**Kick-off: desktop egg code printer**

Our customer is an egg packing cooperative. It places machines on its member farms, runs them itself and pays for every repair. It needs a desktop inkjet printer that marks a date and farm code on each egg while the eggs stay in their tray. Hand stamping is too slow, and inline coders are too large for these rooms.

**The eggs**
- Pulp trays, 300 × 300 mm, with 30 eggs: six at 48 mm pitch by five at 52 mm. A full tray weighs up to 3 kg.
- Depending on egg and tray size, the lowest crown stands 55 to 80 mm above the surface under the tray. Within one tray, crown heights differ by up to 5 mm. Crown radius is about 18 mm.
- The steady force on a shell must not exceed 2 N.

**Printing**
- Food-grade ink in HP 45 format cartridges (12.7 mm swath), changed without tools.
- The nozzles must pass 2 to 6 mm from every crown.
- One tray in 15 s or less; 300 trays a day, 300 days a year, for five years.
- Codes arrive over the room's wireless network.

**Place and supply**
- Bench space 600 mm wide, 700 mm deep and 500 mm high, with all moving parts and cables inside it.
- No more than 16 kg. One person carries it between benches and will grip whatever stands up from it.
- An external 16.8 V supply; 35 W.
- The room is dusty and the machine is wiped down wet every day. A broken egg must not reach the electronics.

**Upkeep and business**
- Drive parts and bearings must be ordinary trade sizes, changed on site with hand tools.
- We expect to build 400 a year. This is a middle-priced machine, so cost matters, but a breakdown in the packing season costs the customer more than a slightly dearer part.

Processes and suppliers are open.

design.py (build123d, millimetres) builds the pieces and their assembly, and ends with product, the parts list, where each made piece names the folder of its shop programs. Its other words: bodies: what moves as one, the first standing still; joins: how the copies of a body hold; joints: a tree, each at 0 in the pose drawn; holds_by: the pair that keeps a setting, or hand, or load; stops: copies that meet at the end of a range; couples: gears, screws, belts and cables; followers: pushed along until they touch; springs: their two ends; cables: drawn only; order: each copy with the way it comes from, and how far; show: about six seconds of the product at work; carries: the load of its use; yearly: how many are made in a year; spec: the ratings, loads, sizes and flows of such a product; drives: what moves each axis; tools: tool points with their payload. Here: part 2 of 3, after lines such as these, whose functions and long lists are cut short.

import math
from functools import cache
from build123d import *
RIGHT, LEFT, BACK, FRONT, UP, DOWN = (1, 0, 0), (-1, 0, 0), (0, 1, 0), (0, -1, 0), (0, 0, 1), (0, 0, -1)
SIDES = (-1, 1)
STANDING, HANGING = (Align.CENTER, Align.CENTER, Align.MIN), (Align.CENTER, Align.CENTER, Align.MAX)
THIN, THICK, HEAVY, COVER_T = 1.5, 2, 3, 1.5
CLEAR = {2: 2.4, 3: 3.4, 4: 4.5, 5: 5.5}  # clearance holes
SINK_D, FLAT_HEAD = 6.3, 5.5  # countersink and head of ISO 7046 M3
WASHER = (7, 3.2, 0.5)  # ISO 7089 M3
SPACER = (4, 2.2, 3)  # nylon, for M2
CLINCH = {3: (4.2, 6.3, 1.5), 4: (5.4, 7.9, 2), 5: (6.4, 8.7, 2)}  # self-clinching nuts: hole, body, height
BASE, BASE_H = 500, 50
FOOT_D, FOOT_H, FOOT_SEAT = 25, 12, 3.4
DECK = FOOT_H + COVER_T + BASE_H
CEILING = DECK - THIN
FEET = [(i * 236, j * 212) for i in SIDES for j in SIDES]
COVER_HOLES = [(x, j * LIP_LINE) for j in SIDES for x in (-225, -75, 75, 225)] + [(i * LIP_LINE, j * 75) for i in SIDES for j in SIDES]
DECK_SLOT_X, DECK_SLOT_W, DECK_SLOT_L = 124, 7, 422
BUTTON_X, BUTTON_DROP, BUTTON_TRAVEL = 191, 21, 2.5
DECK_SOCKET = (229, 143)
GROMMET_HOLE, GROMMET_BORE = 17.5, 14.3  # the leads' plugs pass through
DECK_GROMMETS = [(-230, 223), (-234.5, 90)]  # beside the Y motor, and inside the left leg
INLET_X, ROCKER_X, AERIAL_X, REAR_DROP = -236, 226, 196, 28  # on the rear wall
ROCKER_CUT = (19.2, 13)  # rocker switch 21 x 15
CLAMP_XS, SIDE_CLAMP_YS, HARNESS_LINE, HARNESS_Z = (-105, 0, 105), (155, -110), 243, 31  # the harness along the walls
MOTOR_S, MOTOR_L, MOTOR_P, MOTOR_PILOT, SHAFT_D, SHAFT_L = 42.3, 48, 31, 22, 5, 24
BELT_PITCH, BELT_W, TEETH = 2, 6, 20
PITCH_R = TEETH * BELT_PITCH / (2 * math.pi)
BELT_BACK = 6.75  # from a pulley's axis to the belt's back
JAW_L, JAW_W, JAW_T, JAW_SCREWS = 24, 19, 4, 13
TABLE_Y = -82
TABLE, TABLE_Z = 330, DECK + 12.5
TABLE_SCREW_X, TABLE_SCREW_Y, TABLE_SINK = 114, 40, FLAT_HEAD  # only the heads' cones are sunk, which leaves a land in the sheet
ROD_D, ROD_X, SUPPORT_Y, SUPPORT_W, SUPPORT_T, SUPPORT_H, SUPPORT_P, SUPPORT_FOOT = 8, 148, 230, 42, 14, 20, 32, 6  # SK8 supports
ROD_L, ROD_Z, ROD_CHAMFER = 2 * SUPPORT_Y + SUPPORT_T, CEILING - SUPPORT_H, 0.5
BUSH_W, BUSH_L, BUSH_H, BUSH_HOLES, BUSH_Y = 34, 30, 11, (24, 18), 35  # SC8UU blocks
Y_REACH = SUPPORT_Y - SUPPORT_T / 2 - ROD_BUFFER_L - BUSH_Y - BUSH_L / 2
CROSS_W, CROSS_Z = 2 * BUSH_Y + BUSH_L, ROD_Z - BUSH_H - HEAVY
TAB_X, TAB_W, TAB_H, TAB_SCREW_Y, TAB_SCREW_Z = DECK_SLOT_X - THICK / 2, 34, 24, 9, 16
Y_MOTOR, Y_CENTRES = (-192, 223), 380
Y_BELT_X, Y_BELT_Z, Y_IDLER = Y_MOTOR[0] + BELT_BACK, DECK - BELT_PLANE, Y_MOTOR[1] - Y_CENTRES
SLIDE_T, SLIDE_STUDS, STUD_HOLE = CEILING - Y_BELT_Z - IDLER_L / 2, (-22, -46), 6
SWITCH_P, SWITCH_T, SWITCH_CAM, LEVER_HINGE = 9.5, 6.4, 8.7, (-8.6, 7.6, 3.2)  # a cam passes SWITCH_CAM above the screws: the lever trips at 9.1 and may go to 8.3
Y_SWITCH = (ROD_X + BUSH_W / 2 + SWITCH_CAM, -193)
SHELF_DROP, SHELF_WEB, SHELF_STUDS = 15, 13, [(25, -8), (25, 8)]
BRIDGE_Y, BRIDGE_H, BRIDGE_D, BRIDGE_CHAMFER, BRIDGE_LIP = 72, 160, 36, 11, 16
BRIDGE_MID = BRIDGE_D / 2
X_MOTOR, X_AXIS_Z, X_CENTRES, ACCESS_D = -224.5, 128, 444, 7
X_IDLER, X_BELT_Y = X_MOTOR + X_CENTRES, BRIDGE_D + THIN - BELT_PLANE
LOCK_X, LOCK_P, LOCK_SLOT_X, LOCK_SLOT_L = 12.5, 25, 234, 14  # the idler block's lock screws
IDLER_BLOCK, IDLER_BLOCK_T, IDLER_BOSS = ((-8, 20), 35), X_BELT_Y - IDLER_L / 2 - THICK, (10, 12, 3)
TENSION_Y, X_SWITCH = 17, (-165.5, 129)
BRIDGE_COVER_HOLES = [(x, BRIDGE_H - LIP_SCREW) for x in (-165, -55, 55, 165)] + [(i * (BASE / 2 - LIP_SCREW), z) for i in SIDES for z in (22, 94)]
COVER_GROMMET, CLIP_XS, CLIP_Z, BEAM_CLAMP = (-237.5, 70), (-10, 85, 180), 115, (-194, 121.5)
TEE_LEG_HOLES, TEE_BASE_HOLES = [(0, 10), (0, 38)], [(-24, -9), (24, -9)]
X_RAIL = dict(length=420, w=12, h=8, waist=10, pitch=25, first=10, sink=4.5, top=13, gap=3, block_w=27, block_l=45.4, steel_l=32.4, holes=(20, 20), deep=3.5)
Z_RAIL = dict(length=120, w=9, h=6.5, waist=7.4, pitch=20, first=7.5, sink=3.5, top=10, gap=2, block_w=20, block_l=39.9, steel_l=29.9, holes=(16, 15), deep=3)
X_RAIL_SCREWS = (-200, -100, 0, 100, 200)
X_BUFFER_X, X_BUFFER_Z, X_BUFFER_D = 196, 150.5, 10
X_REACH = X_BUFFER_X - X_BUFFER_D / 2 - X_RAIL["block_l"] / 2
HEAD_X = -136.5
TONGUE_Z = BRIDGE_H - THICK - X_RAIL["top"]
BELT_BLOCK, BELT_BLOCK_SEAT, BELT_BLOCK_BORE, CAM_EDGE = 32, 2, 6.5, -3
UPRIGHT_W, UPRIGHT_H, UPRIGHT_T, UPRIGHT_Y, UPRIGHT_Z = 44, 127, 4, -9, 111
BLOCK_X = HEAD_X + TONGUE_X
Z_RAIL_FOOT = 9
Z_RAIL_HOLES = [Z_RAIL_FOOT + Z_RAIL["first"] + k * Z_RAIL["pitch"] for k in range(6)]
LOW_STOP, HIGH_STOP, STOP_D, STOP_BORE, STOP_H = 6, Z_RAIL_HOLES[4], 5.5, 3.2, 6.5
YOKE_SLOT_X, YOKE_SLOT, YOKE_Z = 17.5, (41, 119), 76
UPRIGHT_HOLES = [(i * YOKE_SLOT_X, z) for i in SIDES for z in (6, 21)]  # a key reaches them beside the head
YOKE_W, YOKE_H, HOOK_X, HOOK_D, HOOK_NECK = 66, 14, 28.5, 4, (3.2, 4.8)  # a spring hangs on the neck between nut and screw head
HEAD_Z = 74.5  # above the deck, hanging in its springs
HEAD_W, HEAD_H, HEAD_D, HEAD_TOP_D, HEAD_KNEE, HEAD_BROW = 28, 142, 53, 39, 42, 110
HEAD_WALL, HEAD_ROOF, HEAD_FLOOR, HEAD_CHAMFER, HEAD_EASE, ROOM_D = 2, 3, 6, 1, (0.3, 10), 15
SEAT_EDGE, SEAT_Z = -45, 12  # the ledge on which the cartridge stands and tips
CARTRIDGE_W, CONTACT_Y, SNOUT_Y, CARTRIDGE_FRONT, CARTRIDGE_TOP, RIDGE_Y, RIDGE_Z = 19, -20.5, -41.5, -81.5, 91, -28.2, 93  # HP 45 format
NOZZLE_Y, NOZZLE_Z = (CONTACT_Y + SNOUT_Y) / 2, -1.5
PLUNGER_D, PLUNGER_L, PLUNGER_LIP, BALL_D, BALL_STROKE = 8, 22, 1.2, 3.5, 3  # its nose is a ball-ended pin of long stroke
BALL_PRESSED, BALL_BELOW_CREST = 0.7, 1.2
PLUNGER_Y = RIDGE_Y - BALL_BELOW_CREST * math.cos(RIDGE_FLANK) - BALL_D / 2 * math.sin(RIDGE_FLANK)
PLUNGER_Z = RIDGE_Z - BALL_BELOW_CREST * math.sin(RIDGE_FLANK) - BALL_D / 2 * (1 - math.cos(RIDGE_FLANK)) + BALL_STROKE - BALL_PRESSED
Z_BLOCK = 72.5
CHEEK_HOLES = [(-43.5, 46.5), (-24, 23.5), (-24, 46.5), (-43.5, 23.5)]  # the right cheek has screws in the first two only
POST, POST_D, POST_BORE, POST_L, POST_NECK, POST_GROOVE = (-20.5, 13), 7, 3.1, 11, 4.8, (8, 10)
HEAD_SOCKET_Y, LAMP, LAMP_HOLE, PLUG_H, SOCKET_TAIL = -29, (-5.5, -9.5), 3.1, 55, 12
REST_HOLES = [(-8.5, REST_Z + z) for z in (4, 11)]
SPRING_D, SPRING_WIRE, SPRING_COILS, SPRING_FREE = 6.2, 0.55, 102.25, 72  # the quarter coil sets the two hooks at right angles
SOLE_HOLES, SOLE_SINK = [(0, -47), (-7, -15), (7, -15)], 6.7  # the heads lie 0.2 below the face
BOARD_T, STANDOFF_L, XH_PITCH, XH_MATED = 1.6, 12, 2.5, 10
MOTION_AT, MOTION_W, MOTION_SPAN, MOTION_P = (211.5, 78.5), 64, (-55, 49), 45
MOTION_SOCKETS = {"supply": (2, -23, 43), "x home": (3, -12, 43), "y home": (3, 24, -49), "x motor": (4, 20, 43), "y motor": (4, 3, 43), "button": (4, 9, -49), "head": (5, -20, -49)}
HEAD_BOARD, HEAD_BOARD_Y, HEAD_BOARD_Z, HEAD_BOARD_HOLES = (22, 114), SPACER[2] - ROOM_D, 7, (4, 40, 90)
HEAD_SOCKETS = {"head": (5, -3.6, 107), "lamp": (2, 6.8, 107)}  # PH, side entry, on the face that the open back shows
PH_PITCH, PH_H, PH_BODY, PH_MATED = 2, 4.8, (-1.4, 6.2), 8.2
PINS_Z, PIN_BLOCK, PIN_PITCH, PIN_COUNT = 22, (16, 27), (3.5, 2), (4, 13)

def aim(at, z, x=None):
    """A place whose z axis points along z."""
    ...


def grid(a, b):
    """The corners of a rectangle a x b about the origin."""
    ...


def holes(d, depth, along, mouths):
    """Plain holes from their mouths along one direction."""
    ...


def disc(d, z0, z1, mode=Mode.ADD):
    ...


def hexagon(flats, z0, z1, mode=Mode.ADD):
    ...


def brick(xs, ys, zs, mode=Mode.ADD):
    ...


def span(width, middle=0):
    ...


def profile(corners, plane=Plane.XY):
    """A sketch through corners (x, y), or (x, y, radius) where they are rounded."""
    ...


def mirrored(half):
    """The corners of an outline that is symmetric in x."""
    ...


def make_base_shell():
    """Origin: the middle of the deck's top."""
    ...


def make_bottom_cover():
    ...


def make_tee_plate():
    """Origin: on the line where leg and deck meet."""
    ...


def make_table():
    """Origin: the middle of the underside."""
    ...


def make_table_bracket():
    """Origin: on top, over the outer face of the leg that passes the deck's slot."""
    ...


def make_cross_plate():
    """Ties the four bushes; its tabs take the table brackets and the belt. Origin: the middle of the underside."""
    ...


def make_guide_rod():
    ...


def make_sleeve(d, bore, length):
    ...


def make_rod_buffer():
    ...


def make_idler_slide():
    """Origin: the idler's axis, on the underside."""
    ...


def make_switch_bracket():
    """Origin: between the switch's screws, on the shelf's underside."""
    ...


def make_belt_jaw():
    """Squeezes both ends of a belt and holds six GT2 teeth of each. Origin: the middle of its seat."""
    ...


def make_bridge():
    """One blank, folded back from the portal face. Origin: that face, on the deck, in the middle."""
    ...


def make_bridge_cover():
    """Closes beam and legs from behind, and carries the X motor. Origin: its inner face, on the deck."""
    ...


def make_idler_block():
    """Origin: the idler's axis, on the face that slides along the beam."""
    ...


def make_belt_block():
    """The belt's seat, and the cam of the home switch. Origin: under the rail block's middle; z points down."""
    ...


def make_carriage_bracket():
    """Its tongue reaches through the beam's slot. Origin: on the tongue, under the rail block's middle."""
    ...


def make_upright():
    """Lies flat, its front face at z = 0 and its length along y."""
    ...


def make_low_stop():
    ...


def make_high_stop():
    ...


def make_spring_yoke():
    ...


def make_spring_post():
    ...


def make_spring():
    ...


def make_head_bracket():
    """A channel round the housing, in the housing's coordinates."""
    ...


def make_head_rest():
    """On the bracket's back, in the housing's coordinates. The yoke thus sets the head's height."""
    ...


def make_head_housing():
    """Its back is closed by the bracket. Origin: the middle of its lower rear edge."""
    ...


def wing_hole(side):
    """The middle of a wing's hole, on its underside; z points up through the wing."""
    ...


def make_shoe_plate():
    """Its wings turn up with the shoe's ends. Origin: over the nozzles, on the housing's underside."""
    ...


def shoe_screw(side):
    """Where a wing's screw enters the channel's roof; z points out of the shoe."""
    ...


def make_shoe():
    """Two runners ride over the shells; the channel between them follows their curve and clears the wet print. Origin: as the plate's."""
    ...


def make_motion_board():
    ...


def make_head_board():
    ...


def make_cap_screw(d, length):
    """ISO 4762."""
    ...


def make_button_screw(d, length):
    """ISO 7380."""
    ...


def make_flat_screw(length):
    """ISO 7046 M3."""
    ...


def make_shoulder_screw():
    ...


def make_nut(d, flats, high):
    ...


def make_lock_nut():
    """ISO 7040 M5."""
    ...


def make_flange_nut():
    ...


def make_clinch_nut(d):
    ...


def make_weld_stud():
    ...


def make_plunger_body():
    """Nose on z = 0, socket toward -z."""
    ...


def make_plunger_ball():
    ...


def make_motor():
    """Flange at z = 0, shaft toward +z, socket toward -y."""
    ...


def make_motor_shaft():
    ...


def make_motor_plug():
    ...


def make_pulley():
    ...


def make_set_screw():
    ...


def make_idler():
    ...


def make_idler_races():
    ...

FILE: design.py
@cache
def make_belt(centres):
    """Round a pulley at the origin and an idler at x = centres."""
    half = centres + math.pi * PITCH_R

    def point(s, depth):
        far, s = divmod(s % (2 * half), half)
        turn, r = max(s - centres, 0) / PITCH_R, PITCH_R - depth
        x, y = min(s, centres) + r * math.sin(turn), r * math.cos(turn)
        return (centres - x, -y) if far else (x, y)

    tooth = ((-0.62, 0.24), (-0.3, 0.96), (0.3, 0.96), (0.62, 0.24))
    with BuildPart() as belt:
        with BuildSketch(Plane.XY.offset(-BELT_W / 2)):
            with Locations((centres / 2, 0)):
                SlotCenterToCenter(centres, 2 * BELT_BACK)
            Polygon(*[point(k * BELT_PITCH + s, depth) for k in range(round(2 * half / BELT_PITCH)) for s, depth in tooth][::-1], align=None, mode=Mode.SUBTRACT)
        extrude(amount=BELT_W)
    return belt.part


def rail_section(size, play):
    w, n, h = size["w"] / 2 + play, size["waist"] / 2 + play, size["h"]
    return profile(mirrored([(w, -play), (w, 0.45 * h), (n, 0.58 * h), (n, 0.68 * h), (w, 0.8 * h), (w, h + play)]), Plane.YZ)


def make_rail(size):
    """From x = 0 along x, its seat on z = 0."""
    with BuildPart() as rail:
        extrude(rail_section(size, 0), size["length"])
        count = int((size["length"] - size["first"] - 5) // size["pitch"]) + 1
        with Locations(*[(size["first"] + k * size["pitch"], 0, size["h"]) for k in range(count)]):
            CounterBoreHole(1.75, 3, size["sink"])
    return rail.part


def make_rail_block(size):
    with BuildPart() as block:
        brick(span(size["steel_l"]), span(size["block_w"]), (size["gap"], size["top"]))
        extrude(rail_section(size, 0.05), size["block_l"], both=True, mode=Mode.SUBTRACT)
        holes(3, size["deep"], DOWN, [(x, y, size["top"]) for x, y in grid(*size["holes"])])
    return block.part


def make_rail_wipers(size):
    with BuildPart() as caps:
        for i in SIDES:
            brick((i * size["steel_l"] / 2, i * size["block_l"] / 2), span(size["block_w"] - 0.6), (size["gap"], size["top"] - 0.4))
        extrude(rail_section(size, 0.05), size["block_l"], both=True, mode=Mode.SUBTRACT)
    return caps.part


@cache
def make_rod_support():
    """SK8: foot on z = 0, rod along y, pinch screw across the slit."""
    with BuildPart() as support:
        extrude(profile(mirrored([(SUPPORT_W / 2, 0), (SUPPORT_W / 2, SUPPORT_FOOT), (9, SUPPORT_FOOT), (9, 32.8)]), Plane.XZ), SUPPORT_T / 2, both=True)
        holes(ROD_D, SUPPORT_T, BACK, [(0, -SUPPORT_T / 2, SUPPORT_H)])
        brick(span(1.2), span(SUPPORT_T), (SUPPORT_H, 33), Mode.SUBTRACT)
        holes(CLEAR[5], SUPPORT_FOOT, UP, [(i * SUPPORT_P / 2, 0, 0) for i in SIDES])
        holes(CLEAR[4], 9, RIGHT, [(0, 0, SUPPORT_H + 8)])
        holes(4, 9, LEFT, [(0, 0, SUPPORT_H + 8)])
    return support.part


@cache
def make_ball_bush():
    """SC8UU: seat on z = 0, rod along y."""
    with BuildPart() as block:
        extrude(profile(mirrored([(BUSH_W / 2, 0), (BUSH_W / 2, 18), (7, 18), (5, 22)]), Plane.XZ), BUSH_L / 2, both=True)
        holes(ROD_D + 0.04, BUSH_L, BACK, [(0, -BUSH_L / 2, BUSH_H)])
        for j in SIDES:
            holes(12, 3, (0, -j, 0), [(0, j * BUSH_L / 2, BUSH_H)])
        holes(3.4, 22, UP, [(x, y, 0) for x, y in grid(*BUSH_HOLES)])
        holes(4, 8, UP, [(x, y, 0) for x, y in grid(*BUSH_HOLES)])
    return block.part


@cache
def make_stop_buffer():
    with BuildPart() as buffer:
        disc(X_BUFFER_D, 0, 10)
        disc(4, 0, 5.5, Mode.SUBTRACT)
    return buffer.part


@cache
def make_foot():
    with BuildPart() as foot:
        Cone(FOOT_D / 2 - 2, FOOT_D / 2, FOOT_H, align=HANGING)
        fillet(foot.edges().sort_by(Axis.Z)[0], 1.26)
        disc(5.3, -FOOT_H, 0, Mode.SUBTRACT)
        disc(11, -FOOT_H, -FOOT_SEAT, Mode.SUBTRACT)
        disc(12.6, -FOOT_SEAT, 1 - FOOT_SEAT, Mode.SUBTRACT)  # its moulded-in washer
    return foot.part


@cache
def make_foot_washer():
    with BuildPart() as washer:
        disc(12.6, -FOOT_SEAT, 1 - FOOT_SEAT)
        disc(5.3, -FOOT_SEAT, 0, Mode.SUBTRACT)
    return washer.part


# ---------------------------------------------------------------- bought: electrical

@cache
def make_cartridge():
    """In the housing's coordinates: snout down, contacts at the back, grip in front."""
    top, front = CARTRIDGE_TOP, CARTRIDGE_FRONT
    with BuildPart() as cartridge:
        ridge = [(CONTACT_Y, top - 2), (RIDGE_Y, RIDGE_Z), (RIDGE_Y - (RIDGE_Z - top) / math.tan(math.radians(30)), top)]
        side = [(CONTACT_Y - 1.5, NOZZLE_Z), (CONTACT_Y, NOZZLE_Z + 3), *ridge, (front + 4, top, 3), (front, top - 3),
                (front, SEAT_Z + 2, 9), (-HEAD_D - 4, SEAT_Z), (SNOUT_Y, SEAT_Z), (SNOUT_Y, NOZZLE_Z, 1.5)]
        extrude(profile(side, Plane.YZ), CARTRIDGE_W / 2, both=True)
        chamfer(cartridge.faces().filter_by(Axis.X).edges(), 1.1)
        grip = [(front, top - 3), (front - 7, top - 2, 1.5), (front - 9.5, top - 10, 1.5), (front - 3, top - 15), (front, top - 21)]
        extrude(profile(grip, Plane.YZ), CARTRIDGE_W / 2 - 1.2, both=True)
        with Locations((0, front - 4, top - 4)):
            Cone(2.5, 1.2, 7, align=STANDING)
        holes(5, 3, BACK, [(0, front - 10, top - 6.5)])
    return cartridge.part


@cache
def make_pin_block():
    """Stands on its board at z = 0; the pins are drawn pressed in by the cartridge."""
    reach = HEAD_BOARD_Y - CONTACT_Y
    with BuildPart() as block:
        Box(*PIN_BLOCK, reach - 1.5, align=STANDING)
        with GridLocations(*PIN_PITCH, *PIN_COUNT):
            Cylinder(0.45, reach, align=STANDING)
    return block.part


@cache
def make_switch():
    """Broad side on z = 0, lever toward +y."""
    with BuildPart() as case:
        brick(span(19.8), (-2.9, 7.3), (0, SWITCH_T))
        chamfer(case.edges().filter_by(Axis.Z), 0.4)
        holes(2.35, SWITCH_T, UP, [(i * SWITCH_P / 2, 0, 0) for i in SIDES])
        brick(span(2.9, -2.5), (4.5, 7.3), span(2.1, SWITCH_T / 2), Mode.SUBTRACT)
        with Locations(LEVER_HINGE):
            Cylinder(0.65, 3.8, mode=Mode.SUBTRACT)
    return case.part


@cache
def make_switch_lever():
    with BuildPart() as lever:
        with Locations(Location(LEVER_HINGE, (0, 0, 12.5))):
            Cylinder(0.6, 3.6)
            Box(16, 0.3, 3.6, align=(Align.MIN, Align.CENTER, Align.CENTER))
        with Locations(aim((-2.5, 6.3, SWITCH_T / 2), BACK)):  # the plunger, which follows the lever
            Cylinder(1, 2.55, align=STANDING)
    return lever.part


@cache
def make_switch_lugs():
    with BuildPart() as lugs:
        for x in (-8, 0.8, 8):
            brick(span(0.5, x), (-9.3, -2.9), span(3.2, SWITCH_T / 2))
        holes(1.6, 20, RIGHT, [(-10, -7.1, SWITCH_T / 2)])
    return lugs.part


def make_button_body():
    with BuildPart() as body:
        disc(19, 0, 7)
        chamfer(body.edges().sort_by(Axis.Z)[-1], 0.6)
        disc(16, -12, 0)
        disc(14, -22, -12)
        disc(15.2, 0.5, 7, Mode.SUBTRACT)
        for x, y in grid(6, 6):
            brick(span(2.8, x), span(0.5, y), (-28, -22))
    return body.part


def make_button_cap():
    with BuildPart() as cap:
        disc(15, 0.5 + BUTTON_TRAVEL, 10.5)
        fillet(cap.edges().sort_by(Axis.Z)[-1], 1.5)
    return cap.part


def make_inlet():
    with BuildPart() as inlet:
        disc(13.8, 0, 2)
        disc(12, -14, 0)
        disc(6.3, -8, 2, Mode.SUBTRACT)  # for a barrel plug 5.5 x 2.1
        disc(2, -8, 1)
        for y in (0, -4):
            brick(span(2.2), span(0.4, y), (-18.5, -14))
    return inlet.part


def make_rocker_housing():
    length, width = ROCKER_CUT
    with BuildPart() as housing:
        Box(21, 15, 2, align=STANDING)
        fillet(housing.edges().filter_by(Axis.Z), 1)
        chamfer(housing.faces().sort_by(Axis.Z)[-1].edges(), 0.5)
        Box(length - 0.3, width - 0.3, 12.5, align=HANGING)
        extrude(profile(mirrored([(length / 2 - 0.2, -8.1), (length / 2 + 0.55, -2.9), (length / 2 - 0.2, -0.8)]), Plane.XZ), 2.86, both=True)  # snap wedges
        brick(span(length - 2.3), span(width - 1.7), (-4.6, 2), Mode.SUBTRACT)
        holes(1.3, width - 0.8, BACK, [(0, 0.4 - width / 2, 1)])
        for x in (0, 7):
            brick(span(0.8, x), span(4.8), (-20, -12.5))
        holes(1.4, 9, RIGHT, [(-1, 0, -17)])
    return housing.part


def make_rocker():
    """Switched off, in its housing's coordinates."""
    with BuildPart() as rocker:
        with BuildSketch(Plane(Location((0, 0, 1), (0, -10, 0)) * Plane.XZ.location)):
            Circle(8.3)
            Polygon((0, 1.3), (-8.3, 2.76), (-8.3, -2), (8.3, -2), (8.3, 2.76), align=None, mode=Mode.INTERSECT)
        extrude(amount=ROCKER_CUT[1] / 2 - 1, both=True)
        with Locations((0, 0, 1)):
            Cylinder(0.6, ROCKER_CUT[1] - 0.9, rotation=(90, 0, 0))
    return rocker.part


def make_aerial():
    with BuildPart() as aerial:
        disc(10, 0, 17)
        fillet(aerial.edges().sort_by(Axis.Z)[-1], 3)
        disc(6.35, -8, 0)
    return aerial.part


@cache
def make_m12_socket():
    """Flange on z = 0."""
    with BuildPart() as socket:
        hexagon(16, 0, 3)
        disc(10.5, 3, 11)
        disc(12, 11, 19)
        disc(12, -8, 0)
        disc(7, -SOCKET_TAIL, -8)
    return socket.part


@cache
def make_m12_ring():
    with BuildPart() as ring:
        disc(15, 11.5, 22)
        chamfer(ring.edges().filter_by(GeomType.CIRCLE), 0.8)
        with Locations((0, 0, 16.75)), PolarLocations(7.5, 18):
            Box(0.7, 0.8, 6, mode=Mode.SUBTRACT)
        disc(12, 11.5, 19, Mode.SUBTRACT)
        disc(9, 19, 22, Mode.SUBTRACT)
    return ring.part


@cache
def make_m12_plug():
    with BuildPart() as plug:
        revolve(profile([(0, 19), (4.5, 19), (4.5, 22), (7, 22), (7, 35), (5.6, 41), (5.6, 46), (5, 47), (5.4, 49), (4.8, 51), (5.2, 53), (4.4, PLUG_H), (0, PLUG_H)], Plane.XZ), Axis.Z)
    return plug.part


@cache
def make_xh_socket(ways):
    length = XH_PITCH * (ways + 1)
    with BuildPart() as socket:
        Box(length, 5.8, 7, align=STANDING)
        brick(span(length - 1.6), span(4.2), (2, 7), Mode.SUBTRACT)
        brick(span(1.4), (-2.9, 0), (3, 7), Mode.SUBTRACT)  # keyway
    return socket.part


@cache
def make_xh_plug(ways):
    length = XH_PITCH * (ways + 1)
    with BuildPart() as plug:
        brick(span(length - 1.6), span(4.25), (2, XH_MATED))  # 0.05 tight in its socket
        brick(span(1.2), (-2.8, 0), (3.5, XH_MATED))
        brick(span(length), span(4.2), (XH_MATED - 1, XH_MATED))
    return plug.part


@cache
def make_ph_socket(ways):
    """On its board at z = 0, the pins on y = 0, the mouth toward +y."""
    length = PH_PITCH * (ways + 1)
    with BuildPart() as socket:
        brick(span(length), PH_BODY, (0, PH_H))
        brick(span(length - 1.2), (1.4, PH_BODY[1]), span(3.6, PH_H / 2), Mode.SUBTRACT)
        brick(span(1.2), (2.4, PH_BODY[1]), (PH_H / 2, PH_H), Mode.SUBTRACT)  # keyway
    return socket.part


@cache
def make_ph_plug(ways):
    length = PH_PITCH * (ways + 1)
    with BuildPart() as plug:
        brick(span(length - 1.2), (1.4, PH_MATED), span(3.65, PH_H / 2))  # 0.05 tight in its socket
        brick(span(1), (2.9, PH_MATED), (PH_H / 2, PH_H))
        brick(span(length), (PH_MATED - 1, PH_MATED), span(3.6, PH_H / 2))
    return plug.part


def make_lamp():
    with BuildPart() as lamp:
        disc(3, 1, 5.2)
        fillet(lamp.edges().sort_by(Axis.Z)[-1], 1.4)
        disc(3.8, 0, 1)
        brick(span(3), span(0.5), (-4, 0))
    return lamp.part


@cache
def make_grommet():
    with BuildPart() as grommet:
        r, bore = GROMMET_HOLE / 2 - 0.1, GROMMET_BORE / 2
        revolve(profile([(bore, 1.6, 0.6), (r + 1.4, 1.6, 0.6), (r + 1.4, 0), (r, 0), (r, -THIN), (r + 0.6, -THIN), (r - 0.4, -6), (bore, -6)], Plane.XZ), Axis.Z)
        for xs, ys in ((span(1.2), span(3 * r)), (span(3 * r), span(1.2))):  # four barbed fingers
            brick(xs, ys, (-6, 0), Mode.SUBTRACT)
    return grommet.part


@cache
def make_cable_clip():
    """P-clip: the cable runs along y at z = 4.2, the screw stands at x = 11."""
    with BuildPart() as clip:
        with Locations((0, 0, 4.2)):
            Cylinder(4.2, 10, rotation=(90, 0, 0))
        brick((0, 16), span(10), (0, 2.4))
        holes(6, 10, BACK, [(0, -5, 4.2)])
        holes(4.4, 2.4, UP, [(11, 0, 0)])
    return clip.part


@cache
def make_harness_clamp():
    with BuildPart() as clamp:
        brick(span(16), span(27), (0, 1.5))
        brick(span(8), span(25), (0, 9.5))
        brick(span(8), span(22.5), (2.7, 8.3), Mode.SUBTRACT)
    return clamp.part


# ---------------------------------------------------------------- places

BRIDGE = Pos(0, BRIDGE_Y, DECK)
CARRIAGE = BRIDGE * Pos(BLOCK_X, BRIDGE_MID, TONGUE_Z)
UPRIGHT = BRIDGE * aim((HEAD_X, UPRIGHT_Y, UPRIGHT_Z), FRONT, RIGHT)
YOKE = UPRIGHT * Pos(0, YOKE_Z, -UPRIGHT_T)
HEAD = BRIDGE * Pos(HEAD_X, UPRIGHT_Y - Z_RAIL["top"] - THIN, HEAD_Z)
SHOE = HEAD * Pos(0, NOZZLE_Y, 0)
CROSS = Pos(0, TABLE_Y, CROSS_Z)
MOTION = aim((*MOTION_AT, DECK - STANDOFF_L), DOWN, LEFT)
HEAD_PCB = HEAD * aim((0, HEAD_BOARD_Y, HEAD_BOARD_Z), BACK, LEFT)
SHELF = Pos(*Y_SWITCH, CEILING - SHELF_DROP)
BUTTON = aim((BUTTON_X, -BASE / 2, DECK - BUTTON_DROP), FRONT, RIGHT)
INLET = aim((INLET_X, BASE / 2, DECK - REAR_DROP), BACK, LEFT)
ROCKER = aim((ROCKER_X, BASE / 2, DECK - REAR_DROP), BACK, RIGHT)
AERIAL = aim((AERIAL_X, BASE / 2, DECK - REAR_DROP / 2), BACK, RIGHT)
X_BLOCK = BRIDGE * aim((BLOCK_X, BRIDGE_MID, BRIDGE_H - THICK), DOWN, RIGHT)
Z_SLIDER = UPRIGHT * aim((0, HEAD_Z + Z_BLOCK - UPRIGHT_Z, 0), UP, BACK)
PLUNGER = HEAD * aim((0, PLUNGER_Y, PLUNGER_Z), DOWN)
BEHIND_WALL = aim((0, 0, -THIN), DOWN, RIGHT)
REAR_FACE = BRIDGE_D + THIN


def at(place, x=0, y=0, z=0):
    """A point of a placed piece, in the product."""
    return [round(v, 3) for v in (place * Pos(x, y, z)).position]


def axis_of(place):
    return [round(v, 6) for v in place.z_axis.direction]


# drives: X first, then Y
motors = [BRIDGE * aim((X_MOTOR, REAR_FACE, X_AXIS_Z), FRONT, RIGHT), aim((*Y_MOTOR, DECK), DOWN, BACK)]
pulleys = [m * aim((0, 0, SHAFT_L), DOWN, LEFT) for m in motors]
set_screws = [p * aim(top, way) for p in pulleys for top, way in (((7.5, 0, 3.5), RIGHT), ((0, 7, 3.5), BACK))]
motor_screws = [m * Pos(x, y, THIN) for m in motors for x, y in grid(MOTOR_P, MOTOR_P)]
idlers = [BRIDGE * aim((X_IDLER, THICK + IDLER_BLOCK_T, X_AXIS_Z), BACK, RIGHT), aim((Y_MOTOR[0], Y_IDLER, CEILING - SLIDE_T), DOWN, RIGHT)]
jaws = [BRIDGE * Pos(BLOCK_X, X_BELT_Y, X_AXIS_Z + BELT_BACK), aim((Y_BELT_X, TABLE_Y + BUSH_Y, Y_BELT_Z), RIGHT, BACK)]
jaw_screws = [jaw * aim((0, j * JAW_SCREWS / 2, -JAW_T), DOWN) for jaw in jaws for j in SIDES]
switches = [BRIDGE * aim((X_SWITCH[0], THICK, X_SWITCH[1]), BACK, LEFT), SHELF * aim((0, 0, 0), DOWN, FRONT)]
switch_screws = [s * Pos(i * SWITCH_P / 2, 0, SWITCH_T) for s in switches for i in SIDES]

# base and table: left side first
feet = [Pos(x, y, FOOT_H) for x, y in FEET]
supports = [aim((x, y, CEILING), DOWN, (-x, 0, 0)) for x, y in grid(2 * ROD_X, 2 * SUPPORT_Y)]
support_bolts = [s * Pos(i * SUPPORT_P / 2, 0, 0) for s in supports for i in SIDES]
bushes = [CROSS * Pos(x, y, HEAVY) for x, y in grid(2 * ROD_X, 2 * BUSH_Y)]
table_screws = [Pos(x, TABLE_Y + y, TABLE_Z + THIN) for x, y in grid(2 * TABLE_SCREW_X, 2 * TABLE_SCREW_Y)]
tab_screws = [CROSS * aim((i * (TAB_X - HEAVY), j * TAB_SCREW_Y, TAB_SCREW_Z), (-i, 0, 0)) for i in SIDES for j in SIDES]
studs = [(aim((Y_MOTOR[0], Y_IDLER + y, CEILING), DOWN), SLIDE_T) for y in SLIDE_STUDS] + [(SHELF * aim((x, y, SHELF_DROP), DOWN), THICK) for x, y in SHELF_STUDS]
tees = [BRIDGE * aim((i * BASE / 2, BRIDGE_MID, 0), (i, 0, 0), (0, i, 0)) for i in SIDES]
grommets = [Pos(x, y, DECK) for x, y in DECK_GROMMETS] + [BRIDGE * aim((COVER_GROMMET[0], REAR_FACE, COVER_GROMMET[1]), BACK)]
clips = [BRIDGE * aim((x, REAR_FACE, CLIP_Z + 11), BACK, DOWN) for x in CLIP_XS]
clamps = [*[aim((x, BASE / 2 - THIN, HARNESS_Z), FRONT, RIGHT) for x in CLAMP_XS], *[aim((i * (BASE / 2 - THIN), y, HARNESS_Z), (-i, 0, 0), BACK) for i, y in zip(SIDES, SIDE_CLAMP_YS)],
          BRIDGE * aim((BEAM_CLAMP[0], THICK, BEAM_CLAMP[1]), BACK, RIGHT)]

# head and connectors
m12 = [Pos(*DECK_SOCKET, DECK), HEAD * Pos(0, HEAD_SOCKET_Y, HEAD_H)]
xh = {name: (ways, MOTION * Pos(x, y, BOARD_T)) for name, (ways, x, y) in MOTION_SOCKETS.items()}
ph = {ways: HEAD_PCB * Pos(x, y, BOARD_T) for ways, x, y in HEAD_SOCKETS.values()}
cheek_screws = [HEAD * aim((i * (HEAD_W / 2 + THIN), y, z), (i, 0, 0)) for i, count in ((-1, 4), (1, 2)) for y, z in CHEEK_HOLES[:count]]
posts = [HEAD * aim((i * (HEAD_W / 2 + THIN), *POST), (i, 0, 0)) for i in SIDES]
spring_pins = [(Vector(at(YOKE, i * HOOK_X, 0, sum(HOOK_NECK) / 2)), Vector(at(post, z=sum(POST_GROOVE) / 2))) for i, post in zip(SIDES, posts)]
spring_ends = [(a + (a - b).normalized() * (HOOK_D + SPRING_WIRE) / 2, b + (b - a).normalized() * (POST_NECK + SPRING_WIRE) / 2) for a, b in spring_pins]  # the hooks' crowns
SPRING_L = round((spring_ends[0][1] - spring_ends[0][0]).length, 1)

if __name__ == "__main__":
    assembly = Compound(children=[
        Pos(0, 0, DECK) * make_base_shell(),  # Base shell-1
        Pos(0, 0, FOOT_H) * make_bottom_cover(),  # Bottom cover-1
        *[Pos(x, y, DECK - BASE_H + THIN) * make_clinch_nut(3) for x, y in COVER_HOLES],  # Bottom nut
        *[aim((x, y, FOOT_H), DOWN) * make_cap_screw(3, 5) for x, y in COVER_HOLES],  # Bottom screw
        *[p * make_foot() for p in feet],  # Foot
        *[p * make_foot_washer() for p in feet],  # Foot washer
        *[p * aim((0, 0, -FOOT_SEAT), DOWN) * make_cap_screw(5, 8) for p in feet],  # Foot screw
        *[p * Pos(0, 0, COVER_T) * make_clinch_nut(5) for p in feet],  # Foot nut
        *[p * make_weld_stud() for p, grip in studs],  # Stud
        *[p * Pos(0, 0, grip) * make_flange_nut() for p, grip in studs],  # Stud nut

        *[p * make_rod_support() for p in supports],  # Rod support
        *[p * aim((9, 0, SUPPORT_H + 8), RIGHT) * make_cap_screw(4, 16) for p in supports],  # Pinch screw
        *[p * BEHIND_WALL * make_cap_screw(5, 16) for p in support_bolts],  # Support screw
        *[p * Pos(0, 0, SUPPORT_FOOT) * make_lock_nut() for p in support_bolts],  # Support nut
        *[aim((i * ROD_X, 0, ROD_Z), BACK) * make_guide_rod() for i in SIDES],  # Guide rod
        *[aim((x, y, ROD_Z), (0, -y, 0)) * make_rod_buffer() for x, y in grid(2 * ROD_X, 2 * SUPPORT_Y - SUPPORT_T)],  # Rod buffer
        *[p * make_ball_bush() for p in bushes],  # Ball bush
        *[p * aim((x, y, -HEAVY), DOWN) * make_cap_screw(4, 8) for p in bushes for x, y in grid(*BUSH_HOLES)],  # Bush screw
        CROSS * make_cross_plate(),  # Cross plate-1
        *[aim((i * (DECK_SLOT_X + THICK / 2), TABLE_Y, TABLE_Z), UP, (i, 0, 0)) * make_table_bracket() for i in SIDES],  # Table bracket
        *[p * make_cap_screw(4, 8) for p in tab_screws],  # Bracket screw
        *[p * aim((0, 0, -HEAVY - THICK), DOWN) * make_clinch_nut(4) for p in tab_screws],  # Bracket nut
        Pos(0, TABLE_Y, TABLE_Z) * make_table(),  # Table-1
        *[p * Pos(0, 0, (SINK_D - TABLE_SINK) / 2) * make_flat_screw(6) for p in table_screws],  # Table screw
        *[p * aim((0, 0, -THIN - THICK), DOWN) * make_clinch_nut(3) for p in table_screws],  # Table nut

        Pos(Y_MOTOR[0], Y_IDLER, CEILING - SLIDE_T) * make_idler_slide(),  # Idler slide-1
        SHELF * make_switch_bracket(),  # Switch bracket-1

        *[p * make_motor() for p in motors],  # Motor
        *[p * make_motor_shaft() for p in motors],  # Motor shaft
        *[p * make_motor_plug() for p in motors],  # Motor plug
        *[p * make_cap_screw(3, 5) for p in motor_screws],  # Motor screw
        *[p * make_pulley() for p in pulleys],  # Pulley
        *[p * make_set_screw() for p in set_screws],  # Set screw
        *[p * make_idler() for p in idlers],  # Idler
        *[p * make_idler_races() for p in idlers],  # Idler races
        *[p * make_shoulder_screw() for p in idlers],  # Idler axle
        BRIDGE * aim((X_MOTOR, X_BELT_Y, X_AXIS_Z), FRONT, RIGHT) * make_belt(X_CENTRES),  # X belt-1
        aim((*Y_MOTOR, Y_BELT_Z), UP, FRONT) * make_belt(Y_CENTRES),  # Y belt-1
        *[p * make_belt_jaw() for p in jaws],  # Belt jaw
        *[p * make_cap_screw(3, 8) for p in jaw_screws],  # Jaw screw
        *[p * make_switch() for p in switches],  # Home switch
        *[p * make_switch_lever() for p in switches],  # Home switch lever
        *[p * make_switch_lugs() for p in switches],  # Home switch lugs
        *[p * make_sleeve(*SPACER) for p in switch_screws],  # Switch spacer
        *[p * Pos(0, 0, SPACER[2]) * make_cap_screw(2, 12) for p in switch_screws],  # Switch screw

        BRIDGE * make_bridge(),  # Bridge-1
        *[p * make_tee_plate() for p in tees],  # Tee plate
        *[p * Pos(x, y, THICK) * make_cap_screw(4, 6) for p in tees for x, y in TEE_LEG_HOLES + TEE_BASE_HOLES],  # Tee screw
        *[p * aim((x, y, -THICK), DOWN) * make_clinch_nut(4) for p in tees for x, y in TEE_LEG_HOLES],  # Leg nut
        *[p * aim((x, y, -THIN), DOWN) * make_clinch_nut(4) for p in tees for x, y in TEE_BASE_HOLES],  # Wall nut
        BRIDGE * Pos(0, BRIDGE_D, 0) * make_bridge_cover(),  # Bridge cover-1
        *[BRIDGE * aim((x, REAR_FACE, z), BACK) * make_button_screw(3, 5) for x, z in BRIDGE_COVER_HOLES],  # Bridge cover screw
        *[BRIDGE * aim((x, BRIDGE_D - THICK, z), FRONT) * make_clinch_nut(3) for x, z in BRIDGE_COVER_HOLES],  # Lip nut
        BRIDGE * aim((-X_RAIL["length"] / 2, BRIDGE_MID, BRIDGE_H - THICK), DOWN, RIGHT) * make_rail(X_RAIL),  # X rail-1
        X_BLOCK * make_rail_block(X_RAIL),  # X block-1
        X_BLOCK * make_rail_wipers(X_RAIL),  # X wipers-1
        *[BRIDGE * aim((x, BRIDGE_MID, BRIDGE_H - THICK - X_RAIL["h"] + X_RAIL["sink"]), DOWN) * make_cap_screw(3, 8) for x in X_RAIL_SCREWS],  # X rail screw
        *[BRIDGE * Pos(x, BRIDGE_MID, BRIDGE_H) * make_clinch_nut(3) for x in X_RAIL_SCREWS],  # X rail nut
        *[BRIDGE * aim((i * X_BUFFER_X, BRIDGE_D, X_BUFFER_Z), FRONT) * make_stop_buffer() for i in SIDES],  # Stop buffer
        *[BRIDGE * aim((i * X_BUFFER_X, REAR_FACE, X_BUFFER_Z), BACK) * make_button_screw(4, 6) for i in SIDES],  # Buffer screw
        BRIDGE * aim((X_IDLER, THICK, X_AXIS_Z), BACK, RIGHT) * make_idler_block(),  # Idler block-1
        *[BRIDGE * aim((X_IDLER + LOCK_X, 0, X_AXIS_Z + k * LOCK_P / 2), FRONT) * make_cap_screw(4, 10) for k in SIDES],  # Lock screw
        BRIDGE * aim((BASE / 2, TENSION_Y, X_AXIS_Z), RIGHT) * make_cap_screw(4, 16),  # Tension screw-1

        CARRIAGE * make_carriage_bracket(),  # Carriage bracket-1
        CARRIAGE * aim((0, 0, -HEAVY), DOWN, LEFT) * make_belt_block(),  # Belt block-1
        *[CARRIAGE * aim((x, y, -HEAVY - BELT_BLOCK_SEAT), DOWN) * make_button_screw(3, 8) for x, y in grid(*X_RAIL["holes"])],  # Carriage screw
        UPRIGHT * make_upright(),  # Upright-1
        *[UPRIGHT * Pos(x, y, 0) * make_sleeve(*WASHER) for x, y in UPRIGHT_HOLES],  # Upright washer
        *[UPRIGHT * Pos(x, y, WASHER[2]) * make_button_screw(3, 8) for x, y in UPRIGHT_HOLES],  # Upright screw
        UPRIGHT * aim((0, Z_RAIL_FOOT, 0), UP, BACK) * make_rail(Z_RAIL),  # Z rail-1
        Z_SLIDER * make_rail_block(Z_RAIL),  # Z block-1
        Z_SLIDER * make_rail_wipers(Z_RAIL),  # Z wipers-1
        *[UPRIGHT * Pos(0, y, Z_RAIL["h"] - Z_RAIL["sink"]) * make_cap_screw(3, 6) for y in Z_RAIL_HOLES if y != HIGH_STOP],  # Z rail screw
        UPRIGHT * Pos(0, LOW_STOP, 0) * make_low_stop(),  # Low stop-1
        UPRIGHT * Pos(0, HIGH_STOP, Z_RAIL["h"] - Z_RAIL["sink"]) * make_high_stop(),  # High stop-1
        *[UPRIGHT * Pos(0, y, STOP_H) * make_cap_screw(3, 10) for y in (LOW_STOP, HIGH_STOP)],  # Stop screw
        YOKE * make_spring_yoke(),  # Spring yoke-1
        *[YOKE * Pos(i * YOKE_SLOT_X, 0, UPRIGHT_T) * make_sleeve(*WASHER) for i in SIDES],  # Yoke washer
        *[YOKE * Pos(i * YOKE_SLOT_X, 0, UPRIGHT_T + WASHER[2]) * make_cap_screw(3, 8) for i in SIDES],  # Yoke screw
        *[YOKE * Pos(i * HOOK_X, 0, 0) * make_nut(HOOK_D, 7, HOOK_NECK[0]) for i in SIDES],  # Hook nut
        *[YOKE * Pos(i * HOOK_X, 0, HOOK_NECK[1]) * make_button_screw(HOOK_D, 8) for i in SIDES],  # Hook screw
        *[aim(top, foot - top, (foot - top).cross(Vector(BACK))) * make_spring() for top, foot in spring_ends],  # Spring

        HEAD * make_head_bracket(),  # Head bracket-1
        *[Z_SLIDER * Pos(x, y, Z_RAIL["top"] + THIN) * make_button_screw(3, 4) for x, y in grid(*Z_RAIL["holes"])],  # Z block screw
        HEAD * make_head_rest(),  # Head rest-1
        *[HEAD * aim((x, 0, z), FRONT) * make_button_screw(3, 8) for x, z in REST_HOLES],  # Rest screw
        HEAD * make_head_housing(),  # Head housing-1
        *[p * make_button_screw(3, 5) for p in cheek_screws],  # Cheek screw
        *[p * make_spring_post() for p in posts],  # Spring post
        *[p * Pos(0, 0, POST_L) * make_cap_screw(3, 16) for p in posts],  # Post screw
        PLUNGER * make_plunger_body(),  # Ball plunger-1
        PLUNGER * Pos(0, 0, -BALL_PRESSED) * make_plunger_ball(),  # Plunger ball-1
        HEAD * make_cartridge(),  # Cartridge-1
        SHOE * make_shoe_plate(),  # Shoe plate-1
        *[HEAD * aim((x, y, (SOLE_SINK - SINK_D) / 2 - THICK), DOWN) * make_flat_screw(6) for x, y in SOLE_HOLES],  # Sole screw
        SHOE * make_shoe(),  # Shoe-1
        *[SHOE * wing_hole(i) * Pos(0, 0, THICK) * make_clinch_nut(3) for i in SIDES],  # Shoe nut
        *[SHOE * shoe_screw(i) * Pos(0, 0, (SINK_D - SOLE_SINK) / 2) * make_flat_screw(6) for i in SIDES],  # Shoe screw
        HEAD_PCB * make_head_board(),  # Head board-1
        HEAD_PCB * aim((0, PINS_Z, 0), DOWN, LEFT) * make_pin_block(),  # Pin block-1
        *[HEAD_PCB * Pos(0, y, -SPACER[2]) * make_sleeve(*SPACER) for y in HEAD_BOARD_HOLES],  # Board spacer
        *[HEAD_PCB * Pos(0, y, BOARD_T) * make_cap_screw(2, 8) for y in HEAD_BOARD_HOLES],  # Head board screw
        ph[2] * make_ph_socket(2),  # Socket PH2-1
        ph[5] * make_ph_socket(5),  # Socket PH5-1
        ph[2] * make_ph_plug(2),  # Plug PH2-1
        ph[5] * make_ph_plug(5),  # Plug PH5-1
        HEAD * Pos(*LAMP, HEAD_H - HEAD_ROOF - 1) * make_lamp(),  # Lamp-1

        MOTION * make_motion_board(),  # Motion board-1
        *[MOTION * Pos(x, y, -STANDOFF_L) * make_sleeve(CLINCH[3][0], 3, STANDOFF_L) for x, y in grid(MOTION_P, MOTION_P)],  # Standoff
        *[MOTION * Pos(x, y, BOARD_T) * make_button_screw(3, 6) for x, y in grid(MOTION_P, MOTION_P)],  # Motion board screw
        *[p * make_xh_socket(2) for ways, p in xh.values() if ways == 2],  # Socket XH2
        *[p * make_xh_socket(3) for ways, p in xh.values() if ways == 3],  # Socket XH3
        *[p * make_xh_socket(4) for ways, p in xh.values() if ways == 4],  # Socket XH4
        *[p * make_xh_socket(5) for ways, p in xh.values() if ways == 5],  # Socket XH5
        *[p * make_xh_plug(2) for ways, p in xh.values() if ways == 2],  # Plug XH2
        *[p * make_xh_plug(3) for ways, p in xh.values() if ways == 3],  # Plug XH3
        *[p * make_xh_plug(4) for ways, p in xh.values() if ways == 4],  # Plug XH4
        *[p * make_xh_plug(5) for ways, p in xh.values() if ways == 5],  # Plug XH5
        *[p * make_m12_socket() for p in m12],  # Round socket
        m12[0] * aim((0, 0, -THIN), DOWN, BACK) * make_nut(12, 14, 2.5),  # Round socket nut-1
        *[p * make_m12_ring() for p in m12],  # Round plug ring
        *[p * make_m12_plug() for p in m12],  # Round plug
        BUTTON * make_button_body(),  # Start button-1
        BUTTON * make_button_cap(),  # Start button cap-1
        BUTTON * BEHIND_WALL * make_nut(16, 19, 3),  # Start button nut-1
        INLET * make_inlet(),  # DC inlet-1
        INLET * BEHIND_WALL * make_nut(12, 14, 2.5),  # DC inlet nut-1
        ROCKER * make_rocker_housing(),  # Power switch-1
        ROCKER * make_rocker(),  # Power switch rocker-1
        AERIAL * make_aerial(),  # Aerial-1
        AERIAL * BEHIND_WALL * make_nut(6.35, 8, 2),  # Aerial nut-1
        *[p * make_grommet() for p in grommets],  # Grommet
        *[p * make_cable_clip() for p in clips],  # Cable clip
        *[p * Pos(11, 0, 2.4) * make_button_screw(4, 6) for p in clips],  # Clip screw
        *[p * Pos(11, 0, 0) * BEHIND_WALL * make_clinch_nut(4) for p in clips],  # Clip nut
        *[p * make_harness_clamp() for p in clamps],  # Harness clamp
    ])


# ---------------------------------------------------------------- product

def copies(name, last, first=1):
    return [f"{name}-{k}" for k in range(first, last + 1)]


def xh_copies(kind):
    """The motion board's plugs or sockets."""
    ways = [n for n, place in xh.values()]
    return [name for n in sorted(set(ways)) for name in copies(f"{kind} XH{n}", ways.count(n))]


def made(name, material, finish, **more):
    return {name: {"folder": name.lower().replace(" ", "_"), "material": material, "finish": finish, **more}}


def standard(size, *names, finish="stainless steel"):
    return {name: {"bought": size, "finish": finish} for name in names}


def unit(sold_as, material, finish, grams, *threads, **more):
    return {"bought": sold_as, "material": material, "finish": finish, "grams": grams, **({"threads": list(threads)} if threads else {}), **more}


def thread(male, d, pitch, z0, z1, x=0, y=0):
    return {"male": male, "d": d, "pitch": pitch, "from": [x, y, z0], "to": [x, y, z1]}


def block_threads(size):
    return [thread(False, 3, 0.5, size["top"], size["top"] - size["deep"], x, y) for x, y in grid(*size["holes"])]


def put(names, way=None, travel=30, **more):
    return {"put": [names] if isinstance(names, str) else names, **({"from": way, "travel": travel} if way else {}), **more}


def from_below(names, *moves):
    """In through the base's open underside; the moves lead from the piece's place to where it clears the lips."""
    return put(names, path=[*moves, (0, 0, -60)])


def group(name, *steps):
    return {"group": name, "steps": list(steps)}


def motor_group(name, k):
    place, screws = motors[k - 1], (2 * k - 1, 2 * k)
    return group(name, put([f"Motor-{k}", f"Motor shaft-{k}", f"Motor plug-{k}"]), put(f"Pulley-{k}", axis_of(place)),
                 *[put(f"Set screw-{n}", axis_of(set_screws[n - 1])) for n in screws])


def lead(d, finish, body, *corners):
    """A cable along straight runs, bent at each corner to a little over three diameters."""
    points = [Vector(*c) for c in corners]
    ways = [(b - a).normalized() for a, b in zip(points, points[1:])]
    through = [(points[0], ways[0])]
    for corner, before, after in zip(points[1:], ways, ways[1:]):
        back = 3.3 * d * math.tan(math.radians(before.get_angle(after)) / 2)
        through += [(corner - before * back, before), (corner + after * back, after)]
    return {"d": d, "finish": finish, "through": [[body, list(p), list(w)] for p, w in through + [(points[-1], ways[-1])]]}


def past_clamp(side, z):
    """The two corners between which a lead runs rearward through the clamp on a side wall."""
    return [(side * HARNESS_LINE, SIDE_CLAMP_YS[side > 0] + j * 22, z) for j in SIDES]


def into(socket, z):
    """The last two corners of a lead that rises into a plug of the motion board."""
    x, y, top = at(xh[socket][1], z=XH_MATED)
    return (x, y, z), (x, y, top)


STEEL, PLATE_STEEL, ALLOY, SHEET_ALLOY, ACETAL, WHITE = "steel DC01", "mild steel S235", "aluminium 6061-T6", "aluminium 5052-H32", "acetal (POM)", "#f4f3f1 paint"
MOTOR = "NEMA stepper motor 17, 42 x 48, D shaft 5, 0.55 N m, 2 A, with PH socket"
IDLER = "idler pulley GT2, 20 teeth, bore 5, on two shielded ball bearings"
X_GUIDE = "profile rail and carriage miniature 12, long, 420 long, 3.72 kN"
Z_GUIDE = "profile rail and carriage miniature 9, long, 120 long, 2.55 kN"
MICROSWITCH = "subminiature microswitch with lever, 20 x 10, 5 A, solder"
PUSH_BUTTON = "panel push button 16 mm, momentary, raised green lens, 3 A, lit 12 V"
ROCKER_SWITCH = "rectangular rocker switch 21 x 15, cut-out 19.2 x 13, 1-pole, 6 A"
BALL_PLUNGER = "spring plunger M8 x 22, pin, socket, steel, 10 to 38 N"
RUBBER_FOOT = "rubber foot 25 x 12, screw hole M5, 14 kg"
CORD_PLUG = "moulded cable plug M12 A, 5 contacts, straight, 60 V, 4 A"
DEGREES_PER_MM = 360 / (TEETH * BELT_PITCH)
X_RANGE, Y_RANGE = [-X_REACH - BLOCK_X, X_REACH - BLOCK_X], [-Y_REACH - TABLE_Y, Y_REACH - TABLE_Y]
BLOCK_AT, BLOCK_CLEAR = HEAD_Z + Z_BLOCK - UPRIGHT_Z, (Z_RAIL["block_l"] + STOP_D) / 2
HEIGHT_RANGE = [LOW_STOP + BLOCK_CLEAR - BLOCK_AT, HIGH_STOP - BLOCK_CLEAR - BLOCK_AT]  # the yoke takes the head from one end of its rail to the other
FLOAT_RANGE = [0, HEIGHT_RANGE[1]]

# A tray of 6 x 5 eggs against the rear and left fences, their crowns 63.5 to 68.5 above the table.
# The yoke is set so that the nozzles pass 5 over the lowest; the tallest then lifts the head by 2.7, on a slope of 18 degrees.
# Rows change RUN_UP beyond the end eggs, where the shoe clears a crown 8 above its resting sole.
EGG_PITCH, ROW_PITCH, FIRST_EGG, RUN_UP = 48, 52, THIN + 30 - TABLE / 2, 40
WORK_HEIGHT, EGG_LIFT, PRINT_SPEED = 9.5, 2.7, 250
ROWS = [at(HEAD, y=NOZZLE_Y)[1] - (TABLE_Y + TABLE / 2 - 45 - k * ROW_PITCH) for k in range(5)]
LOADING = ROWS[0] - EGG_PITCH
SWEEP = [FIRST_EGG - RUN_UP - HEAD_X, FIRST_EGG + 5 * EGG_PITCH + RUN_UP - HEAD_X]
HALF_SWEEP_TIME = (SWEEP[1] - SWEEP[0]) / 2 / PRINT_SPEED

LEG_X, LEG_Y = DECK_GROMMETS[1]
MOTOR_LEAD = (0, -MOTOR_S / 2 - 5, 5 - MOTOR_L)

product = {
    "name": "Desktop egg code inkjet printer",
    "yearly": 400,
    "pieces": {
        **made("Base shell", STEEL, WHITE),
        **made("Bottom cover", STEEL, WHITE),
        **made("Bridge", STEEL, WHITE),
        **made("Bridge cover", STEEL, WHITE),
        **made("Tee plate", STEEL, WHITE),
        **made("Table", STEEL, "#45b0f0 paint"),
        **made("Table bracket", STEEL, "zinc steel"),
        **made("Cross plate", PLATE_STEEL, "zinc steel"),
        **made("Switch bracket", STEEL, "zinc steel"),
        **made("Carriage bracket", PLATE_STEEL, "zinc steel"),
        **made("Spring yoke", PLATE_STEEL, WHITE),
        **made("Guide rod", "hardened shaft steel", "hard chrome steel"),
        **made("Rod buffer", "rubber NBR", "black rubber"),
        **made("Idler slide", ALLOY, "aluminium"),
        **made("Idler block", ALLOY, "aluminium"),
        **made("Belt block", ALLOY, "aluminium"),
        **made("Belt jaw", ALLOY, "aluminium"),
        **made("Upright", ALLOY, "anodised aluminium"),
        **made("Low stop", ALLOY, "aluminium"),
        **made("High stop", ALLOY, "aluminium"),
        **made("Spring", "stainless steel 304", "stainless steel"),
        **made("Spring post", ACETAL, "white plastic"),
        **made("Head bracket", SHEET_ALLOY, WHITE),
        **made("Head rest", ACETAL, "black plastic"),
        **made("Head housing", ALLOY, "#6b3f8c anodised aluminium"),
        **made("Shoe plate", SHEET_ALLOY, "black paint"),
        **made("Shoe", ACETAL, "black plastic"),
        **made("Motion board", "FR4", "green plastic"),
        **made("Head board", "FR4", "green plastic"),

        **standard("ISO4762 M2x8", "Head board screw", finish="blackened steel"),
        **standard("ISO4762 M2x12", "Switch screw", finish="blackened steel"),
        **standard("ISO4762 M3x5", "Bottom screw", "Motor screw"),
        **standard("ISO4762 M3x6", "Z rail screw"),
        **standard("ISO4762 M3x8", "X rail screw", "Jaw screw"),
        **standard("ISO4762 M3x8", "Yoke screw", finish="blackened steel"),
        **standard("ISO4762 M3x10", "Stop screw"),
        **standard("ISO4762 M3x16", "Post screw"),
        **standard("ISO4762 M4x6", "Tee screw"),
        **standard("ISO4762 M4x8", "Bush screw", "Bracket screw"),
        **standard("ISO4762 M4x10", "Lock screw"),
        **standard("ISO4762 M4x16", "Pinch screw", "Tension screw"),
        **standard("ISO4762 M5x8", "Foot screw"),
        **standard("ISO4762 M5x16", "Support screw"),
        **standard("ISO7380 M3x4", "Z block screw"),
        **standard("ISO7380 M3x5", "Cheek screw", "Bridge cover screw"),
        **standard("ISO7380 M3x6", "Motion board screw"),
        **standard("ISO7380 M3x8", "Carriage screw", "Upright screw", "Rest screw"),
        **standard("ISO7380 M4x6", "Buffer screw", "Clip screw"),
        **standard("ISO7380 M4x8", "Hook screw"),
        **standard("ISO4026 M3x5", "Set screw", finish="blackened steel"),
        **standard("ISO4032 M4", "Hook nut"),
        **standard("ISO7040 M5", "Support nut"),
        **standard("ISO7089 M3", "Upright washer", "Yoke washer"),
        **standard("CLINCH M3", "Bottom nut", "Table nut", "Lip nut", "Shoe nut", finish="zinc steel"),
        **standard("CLINCH M3", "X rail nut", finish=WHITE),
        **standard("CLINCH M4", "Bracket nut", "Leg nut", "Wall nut", "Clip nut", finish="zinc steel"),
        **standard("CLINCH M5", "Foot nut", finish="zinc steel"),
        **standard(f"STANDOFF M3x{STANDOFF_L}", "Standoff", finish=WHITE),
        **standard("LED 3", "Lamp", finish="red plastic"),
        **{name: unit("countersunk screw ISO 7046 M3 x 6", "stainless steel 304", "stainless steel", 0.4, thread(True, 3, 0.5, 1.5 - SINK_D / 2, -6))
           for name in ("Table screw", "Sole screw", "Shoe screw")},
        "Stud": unit("weld stud ISO 13918 PT M4 x 12", "mild steel", "copper", 1.3, thread(True, 4, 0.7, 1, 12)),
        "Stud nut": unit("serrated flange nut M4, flange 10", "mild steel", "zinc steel", 1.3, thread(False, 4, 0.7, 0, 4.5)),
        **{name: unit("round spacer M2 x 3, bore 2.2, outside 4, nylon", "pa66", "white plastic", 0.03) for name in ("Board spacer", "Switch spacer")},
        "Ball plunger": unit(BALL_PLUNGER, "mild steel", "blackened steel", 5.38, thread(True, PLUNGER_D, 1.25, -PLUNGER_L, 0)),
        "Plunger ball": unit(BALL_PLUNGER, "hardened steel", "hardened steel", 0.533),
        "Idler axle": unit("shoulder screw 5 x 10, M4", "stainless steel 304", "stainless steel", 3.5, thread(True, 4, 0.7, 0, -5.5)),

        "Motor": unit(MOTOR, "laminated steel", "black paint", 360, *[thread(False, 3, 0.5, 0, -4.5, x, y) for x, y in grid(MOTOR_P, MOTOR_P)]),
        "Motor shaft": unit(MOTOR, "stainless steel 303", "ground steel", 10),
        "Motor plug": unit(MOTOR, "pa66", "white plastic", 0.6),
        "Pulley": unit("timing pulley GT2, 20 teeth, 6 mm belt, bore 5", "aluminium 6061", "aluminium", 6,
                       *[{"male": False, "d": 3, "pitch": 0.5, "from": [2.5 * x, 2.5 * y, 3.5], "to": [8 * x, 8 * y, 3.5]} for x, y in ((1, 0), (0, 1))]),
        "Idler": unit(IDLER, "aluminium 6061", "aluminium", 4),
        "Idler races": unit(IDLER, "bearing steel", "ground steel", 2),
        "X belt": unit(f"timing belt round-tooth 2 mm, 6 wide, open, {2 * X_CENTRES + TEETH * BELT_PITCH} long", "rubber", "black rubber", 7, flexible=True),
        "Y belt": unit(f"timing belt round-tooth 2 mm, 6 wide, open, {2 * Y_CENTRES + TEETH * BELT_PITCH} long", "rubber", "black rubber", 6, flexible=True),
        "X rail": unit(X_GUIDE, "bearing steel", "ground steel", 273),
        "X block": unit(X_GUIDE, "bearing steel", "ground steel", 51, *block_threads(X_RAIL)),
        "X wipers": unit(X_GUIDE, "acetal", "black plastic", 3),
        "Z rail": unit(Z_GUIDE, "bearing steel", "ground steel", 46),
        "Z block": unit(Z_GUIDE, "bearing steel", "ground steel", 24.5, *block_threads(Z_RAIL)),
        "Z wipers": unit(Z_GUIDE, "acetal", "black plastic", 1.5),
        "Rod support": unit("shaft support SK8, slit clamp", "aluminium", "aluminium", 22,
                            {"male": False, "d": 4, "pitch": 0.7, "from": [-0.6, 0, SUPPORT_H + 8], "to": [-9, 0, SUPPORT_H + 8]}),
        "Ball bush": unit("housed linear ball bush 8, block 34 x 30 x 22, 274 N", "aluminium", "aluminium", 52, *[thread(False, 4, 0.7, 0, 8, x, y) for x, y in grid(*BUSH_HOLES)]),
        "Stop buffer": unit("rubber stop buffer 10 x 10, bonded M4 nut", "rubber", "black rubber", 2, thread(False, 4, 0.7, 0, 5.5)),
        "Foot": unit(RUBBER_FOOT, "rubber", "black rubber", 5.2),
        "Foot washer": unit(RUBBER_FOOT, "zinc steel", "zinc steel", 0.8),

        "Cartridge": unit("thermal inkjet cartridge, HP 45 format, 42 ml of food-grade ink, 12.7 mm swath", "plastic", "black plastic", 110),
        "Pin block": unit("spring-pin contact block for HP 45 cartridges, 52 pins of 0.35 N", "pbt", "black plastic", 5),
        "Home switch": unit(MICROSWITCH, "pbt", "black plastic", 1.3),
        "Home switch lugs": unit(MICROSWITCH, "brass", "silver-plated", 0.28),
        "Home switch lever": unit(MICROSWITCH, "stainless steel 301", "stainless steel", 0.15),
        "Start button": unit(PUSH_BUTTON, "pa66", "black plastic", 7, thread(True, 16, 1, 0, -12)),
        "Start button cap": unit(PUSH_BUTTON, "PC", "#12b040 plastic", 1.2),
        "Start button nut": unit("panel nut M16 x 1", "brass", "nickel", 2.4, thread(False, 16, 1, 0, 3)),
        "DC inlet": unit("DC barrel socket, panel 5.5 x 2.1, M12, 24 V 5 A", "pa6, glass-filled", "black plastic", 2.4, thread(True, 12, 1, 0, -14)),
        **{name: unit("panel nut M12 x 1", "brass", "nickel", 1.3, thread(False, 12, 1, 0, 2.5)) for name in ("DC inlet nut", "Round socket nut")},
        "Power switch": unit(ROCKER_SWITCH, "pa66", "black plastic", 2.8),
        "Power switch rocker": unit(ROCKER_SWITCH, "pa66", "black plastic", 0.9),
        "Aerial": unit("stub aerial 2.4 GHz on a 1/4-36 bulkhead, with U.FL lead", "brass", "black plastic", 5, thread(True, 6.35, 0.706, 0, -8)),
        "Aerial nut": unit("panel nut 1/4-36", "brass", "gold", 0.4, thread(False, 6.35, 0.706, 0, 2)),
        "Round socket": unit("circular connector M12 A, 5 male pins, panel, M12 x 1 mounting thread, 60 V, 4 A", "brass", "nickel", 14, thread(True, 12, 1, 0, -8), thread(True, 12, 1, 11, 19)),
        "Round plug ring": unit(CORD_PLUG, "brass", "nickel", 6, thread(False, 12, 1, 11.5, 19)),
        "Round plug": unit(CORD_PLUG, "pa66", "black plastic", 7),
        **{f"Socket XH{n}": unit(f"board socket JST XH, {n} ways, 3 A", "pa66", "white plastic", 0.15 * n) for n in (2, 3, 4, 5)},
        **{f"Plug XH{n}": unit(f"crimp plug JST XHP, {n} ways, 3 A", "pa66", "white plastic", 0.12 * n) for n in (2, 3, 4, 5)},
        **{f"Socket PH{n}": unit(f"board socket JST PH, side entry, {n} ways, 2 A", "pa66", "white plastic", 0.1 * n) for n in ph},
        **{f"Plug PH{n}": unit(f"crimp plug JST PHR, {n} ways, 2 A", "pa66", "white plastic", 0.07 * n) for n in ph},
        "Grommet": unit("nylon snap-in cable bush for a 17.5 mm hole, bore 14.3, 1.5 mm panel", "pa66", "black plastic", 0.8, flexible=True),
        "Cable clip": unit("nylon P-clip 6 mm, 10 wide, M4, black", "pa6", "black plastic", 0.65, flexible=True),
        "Harness clamp": unit("self-adhesive flat cable clamp, 22 mm", "pa66", "white plastic", 1.4),
    },
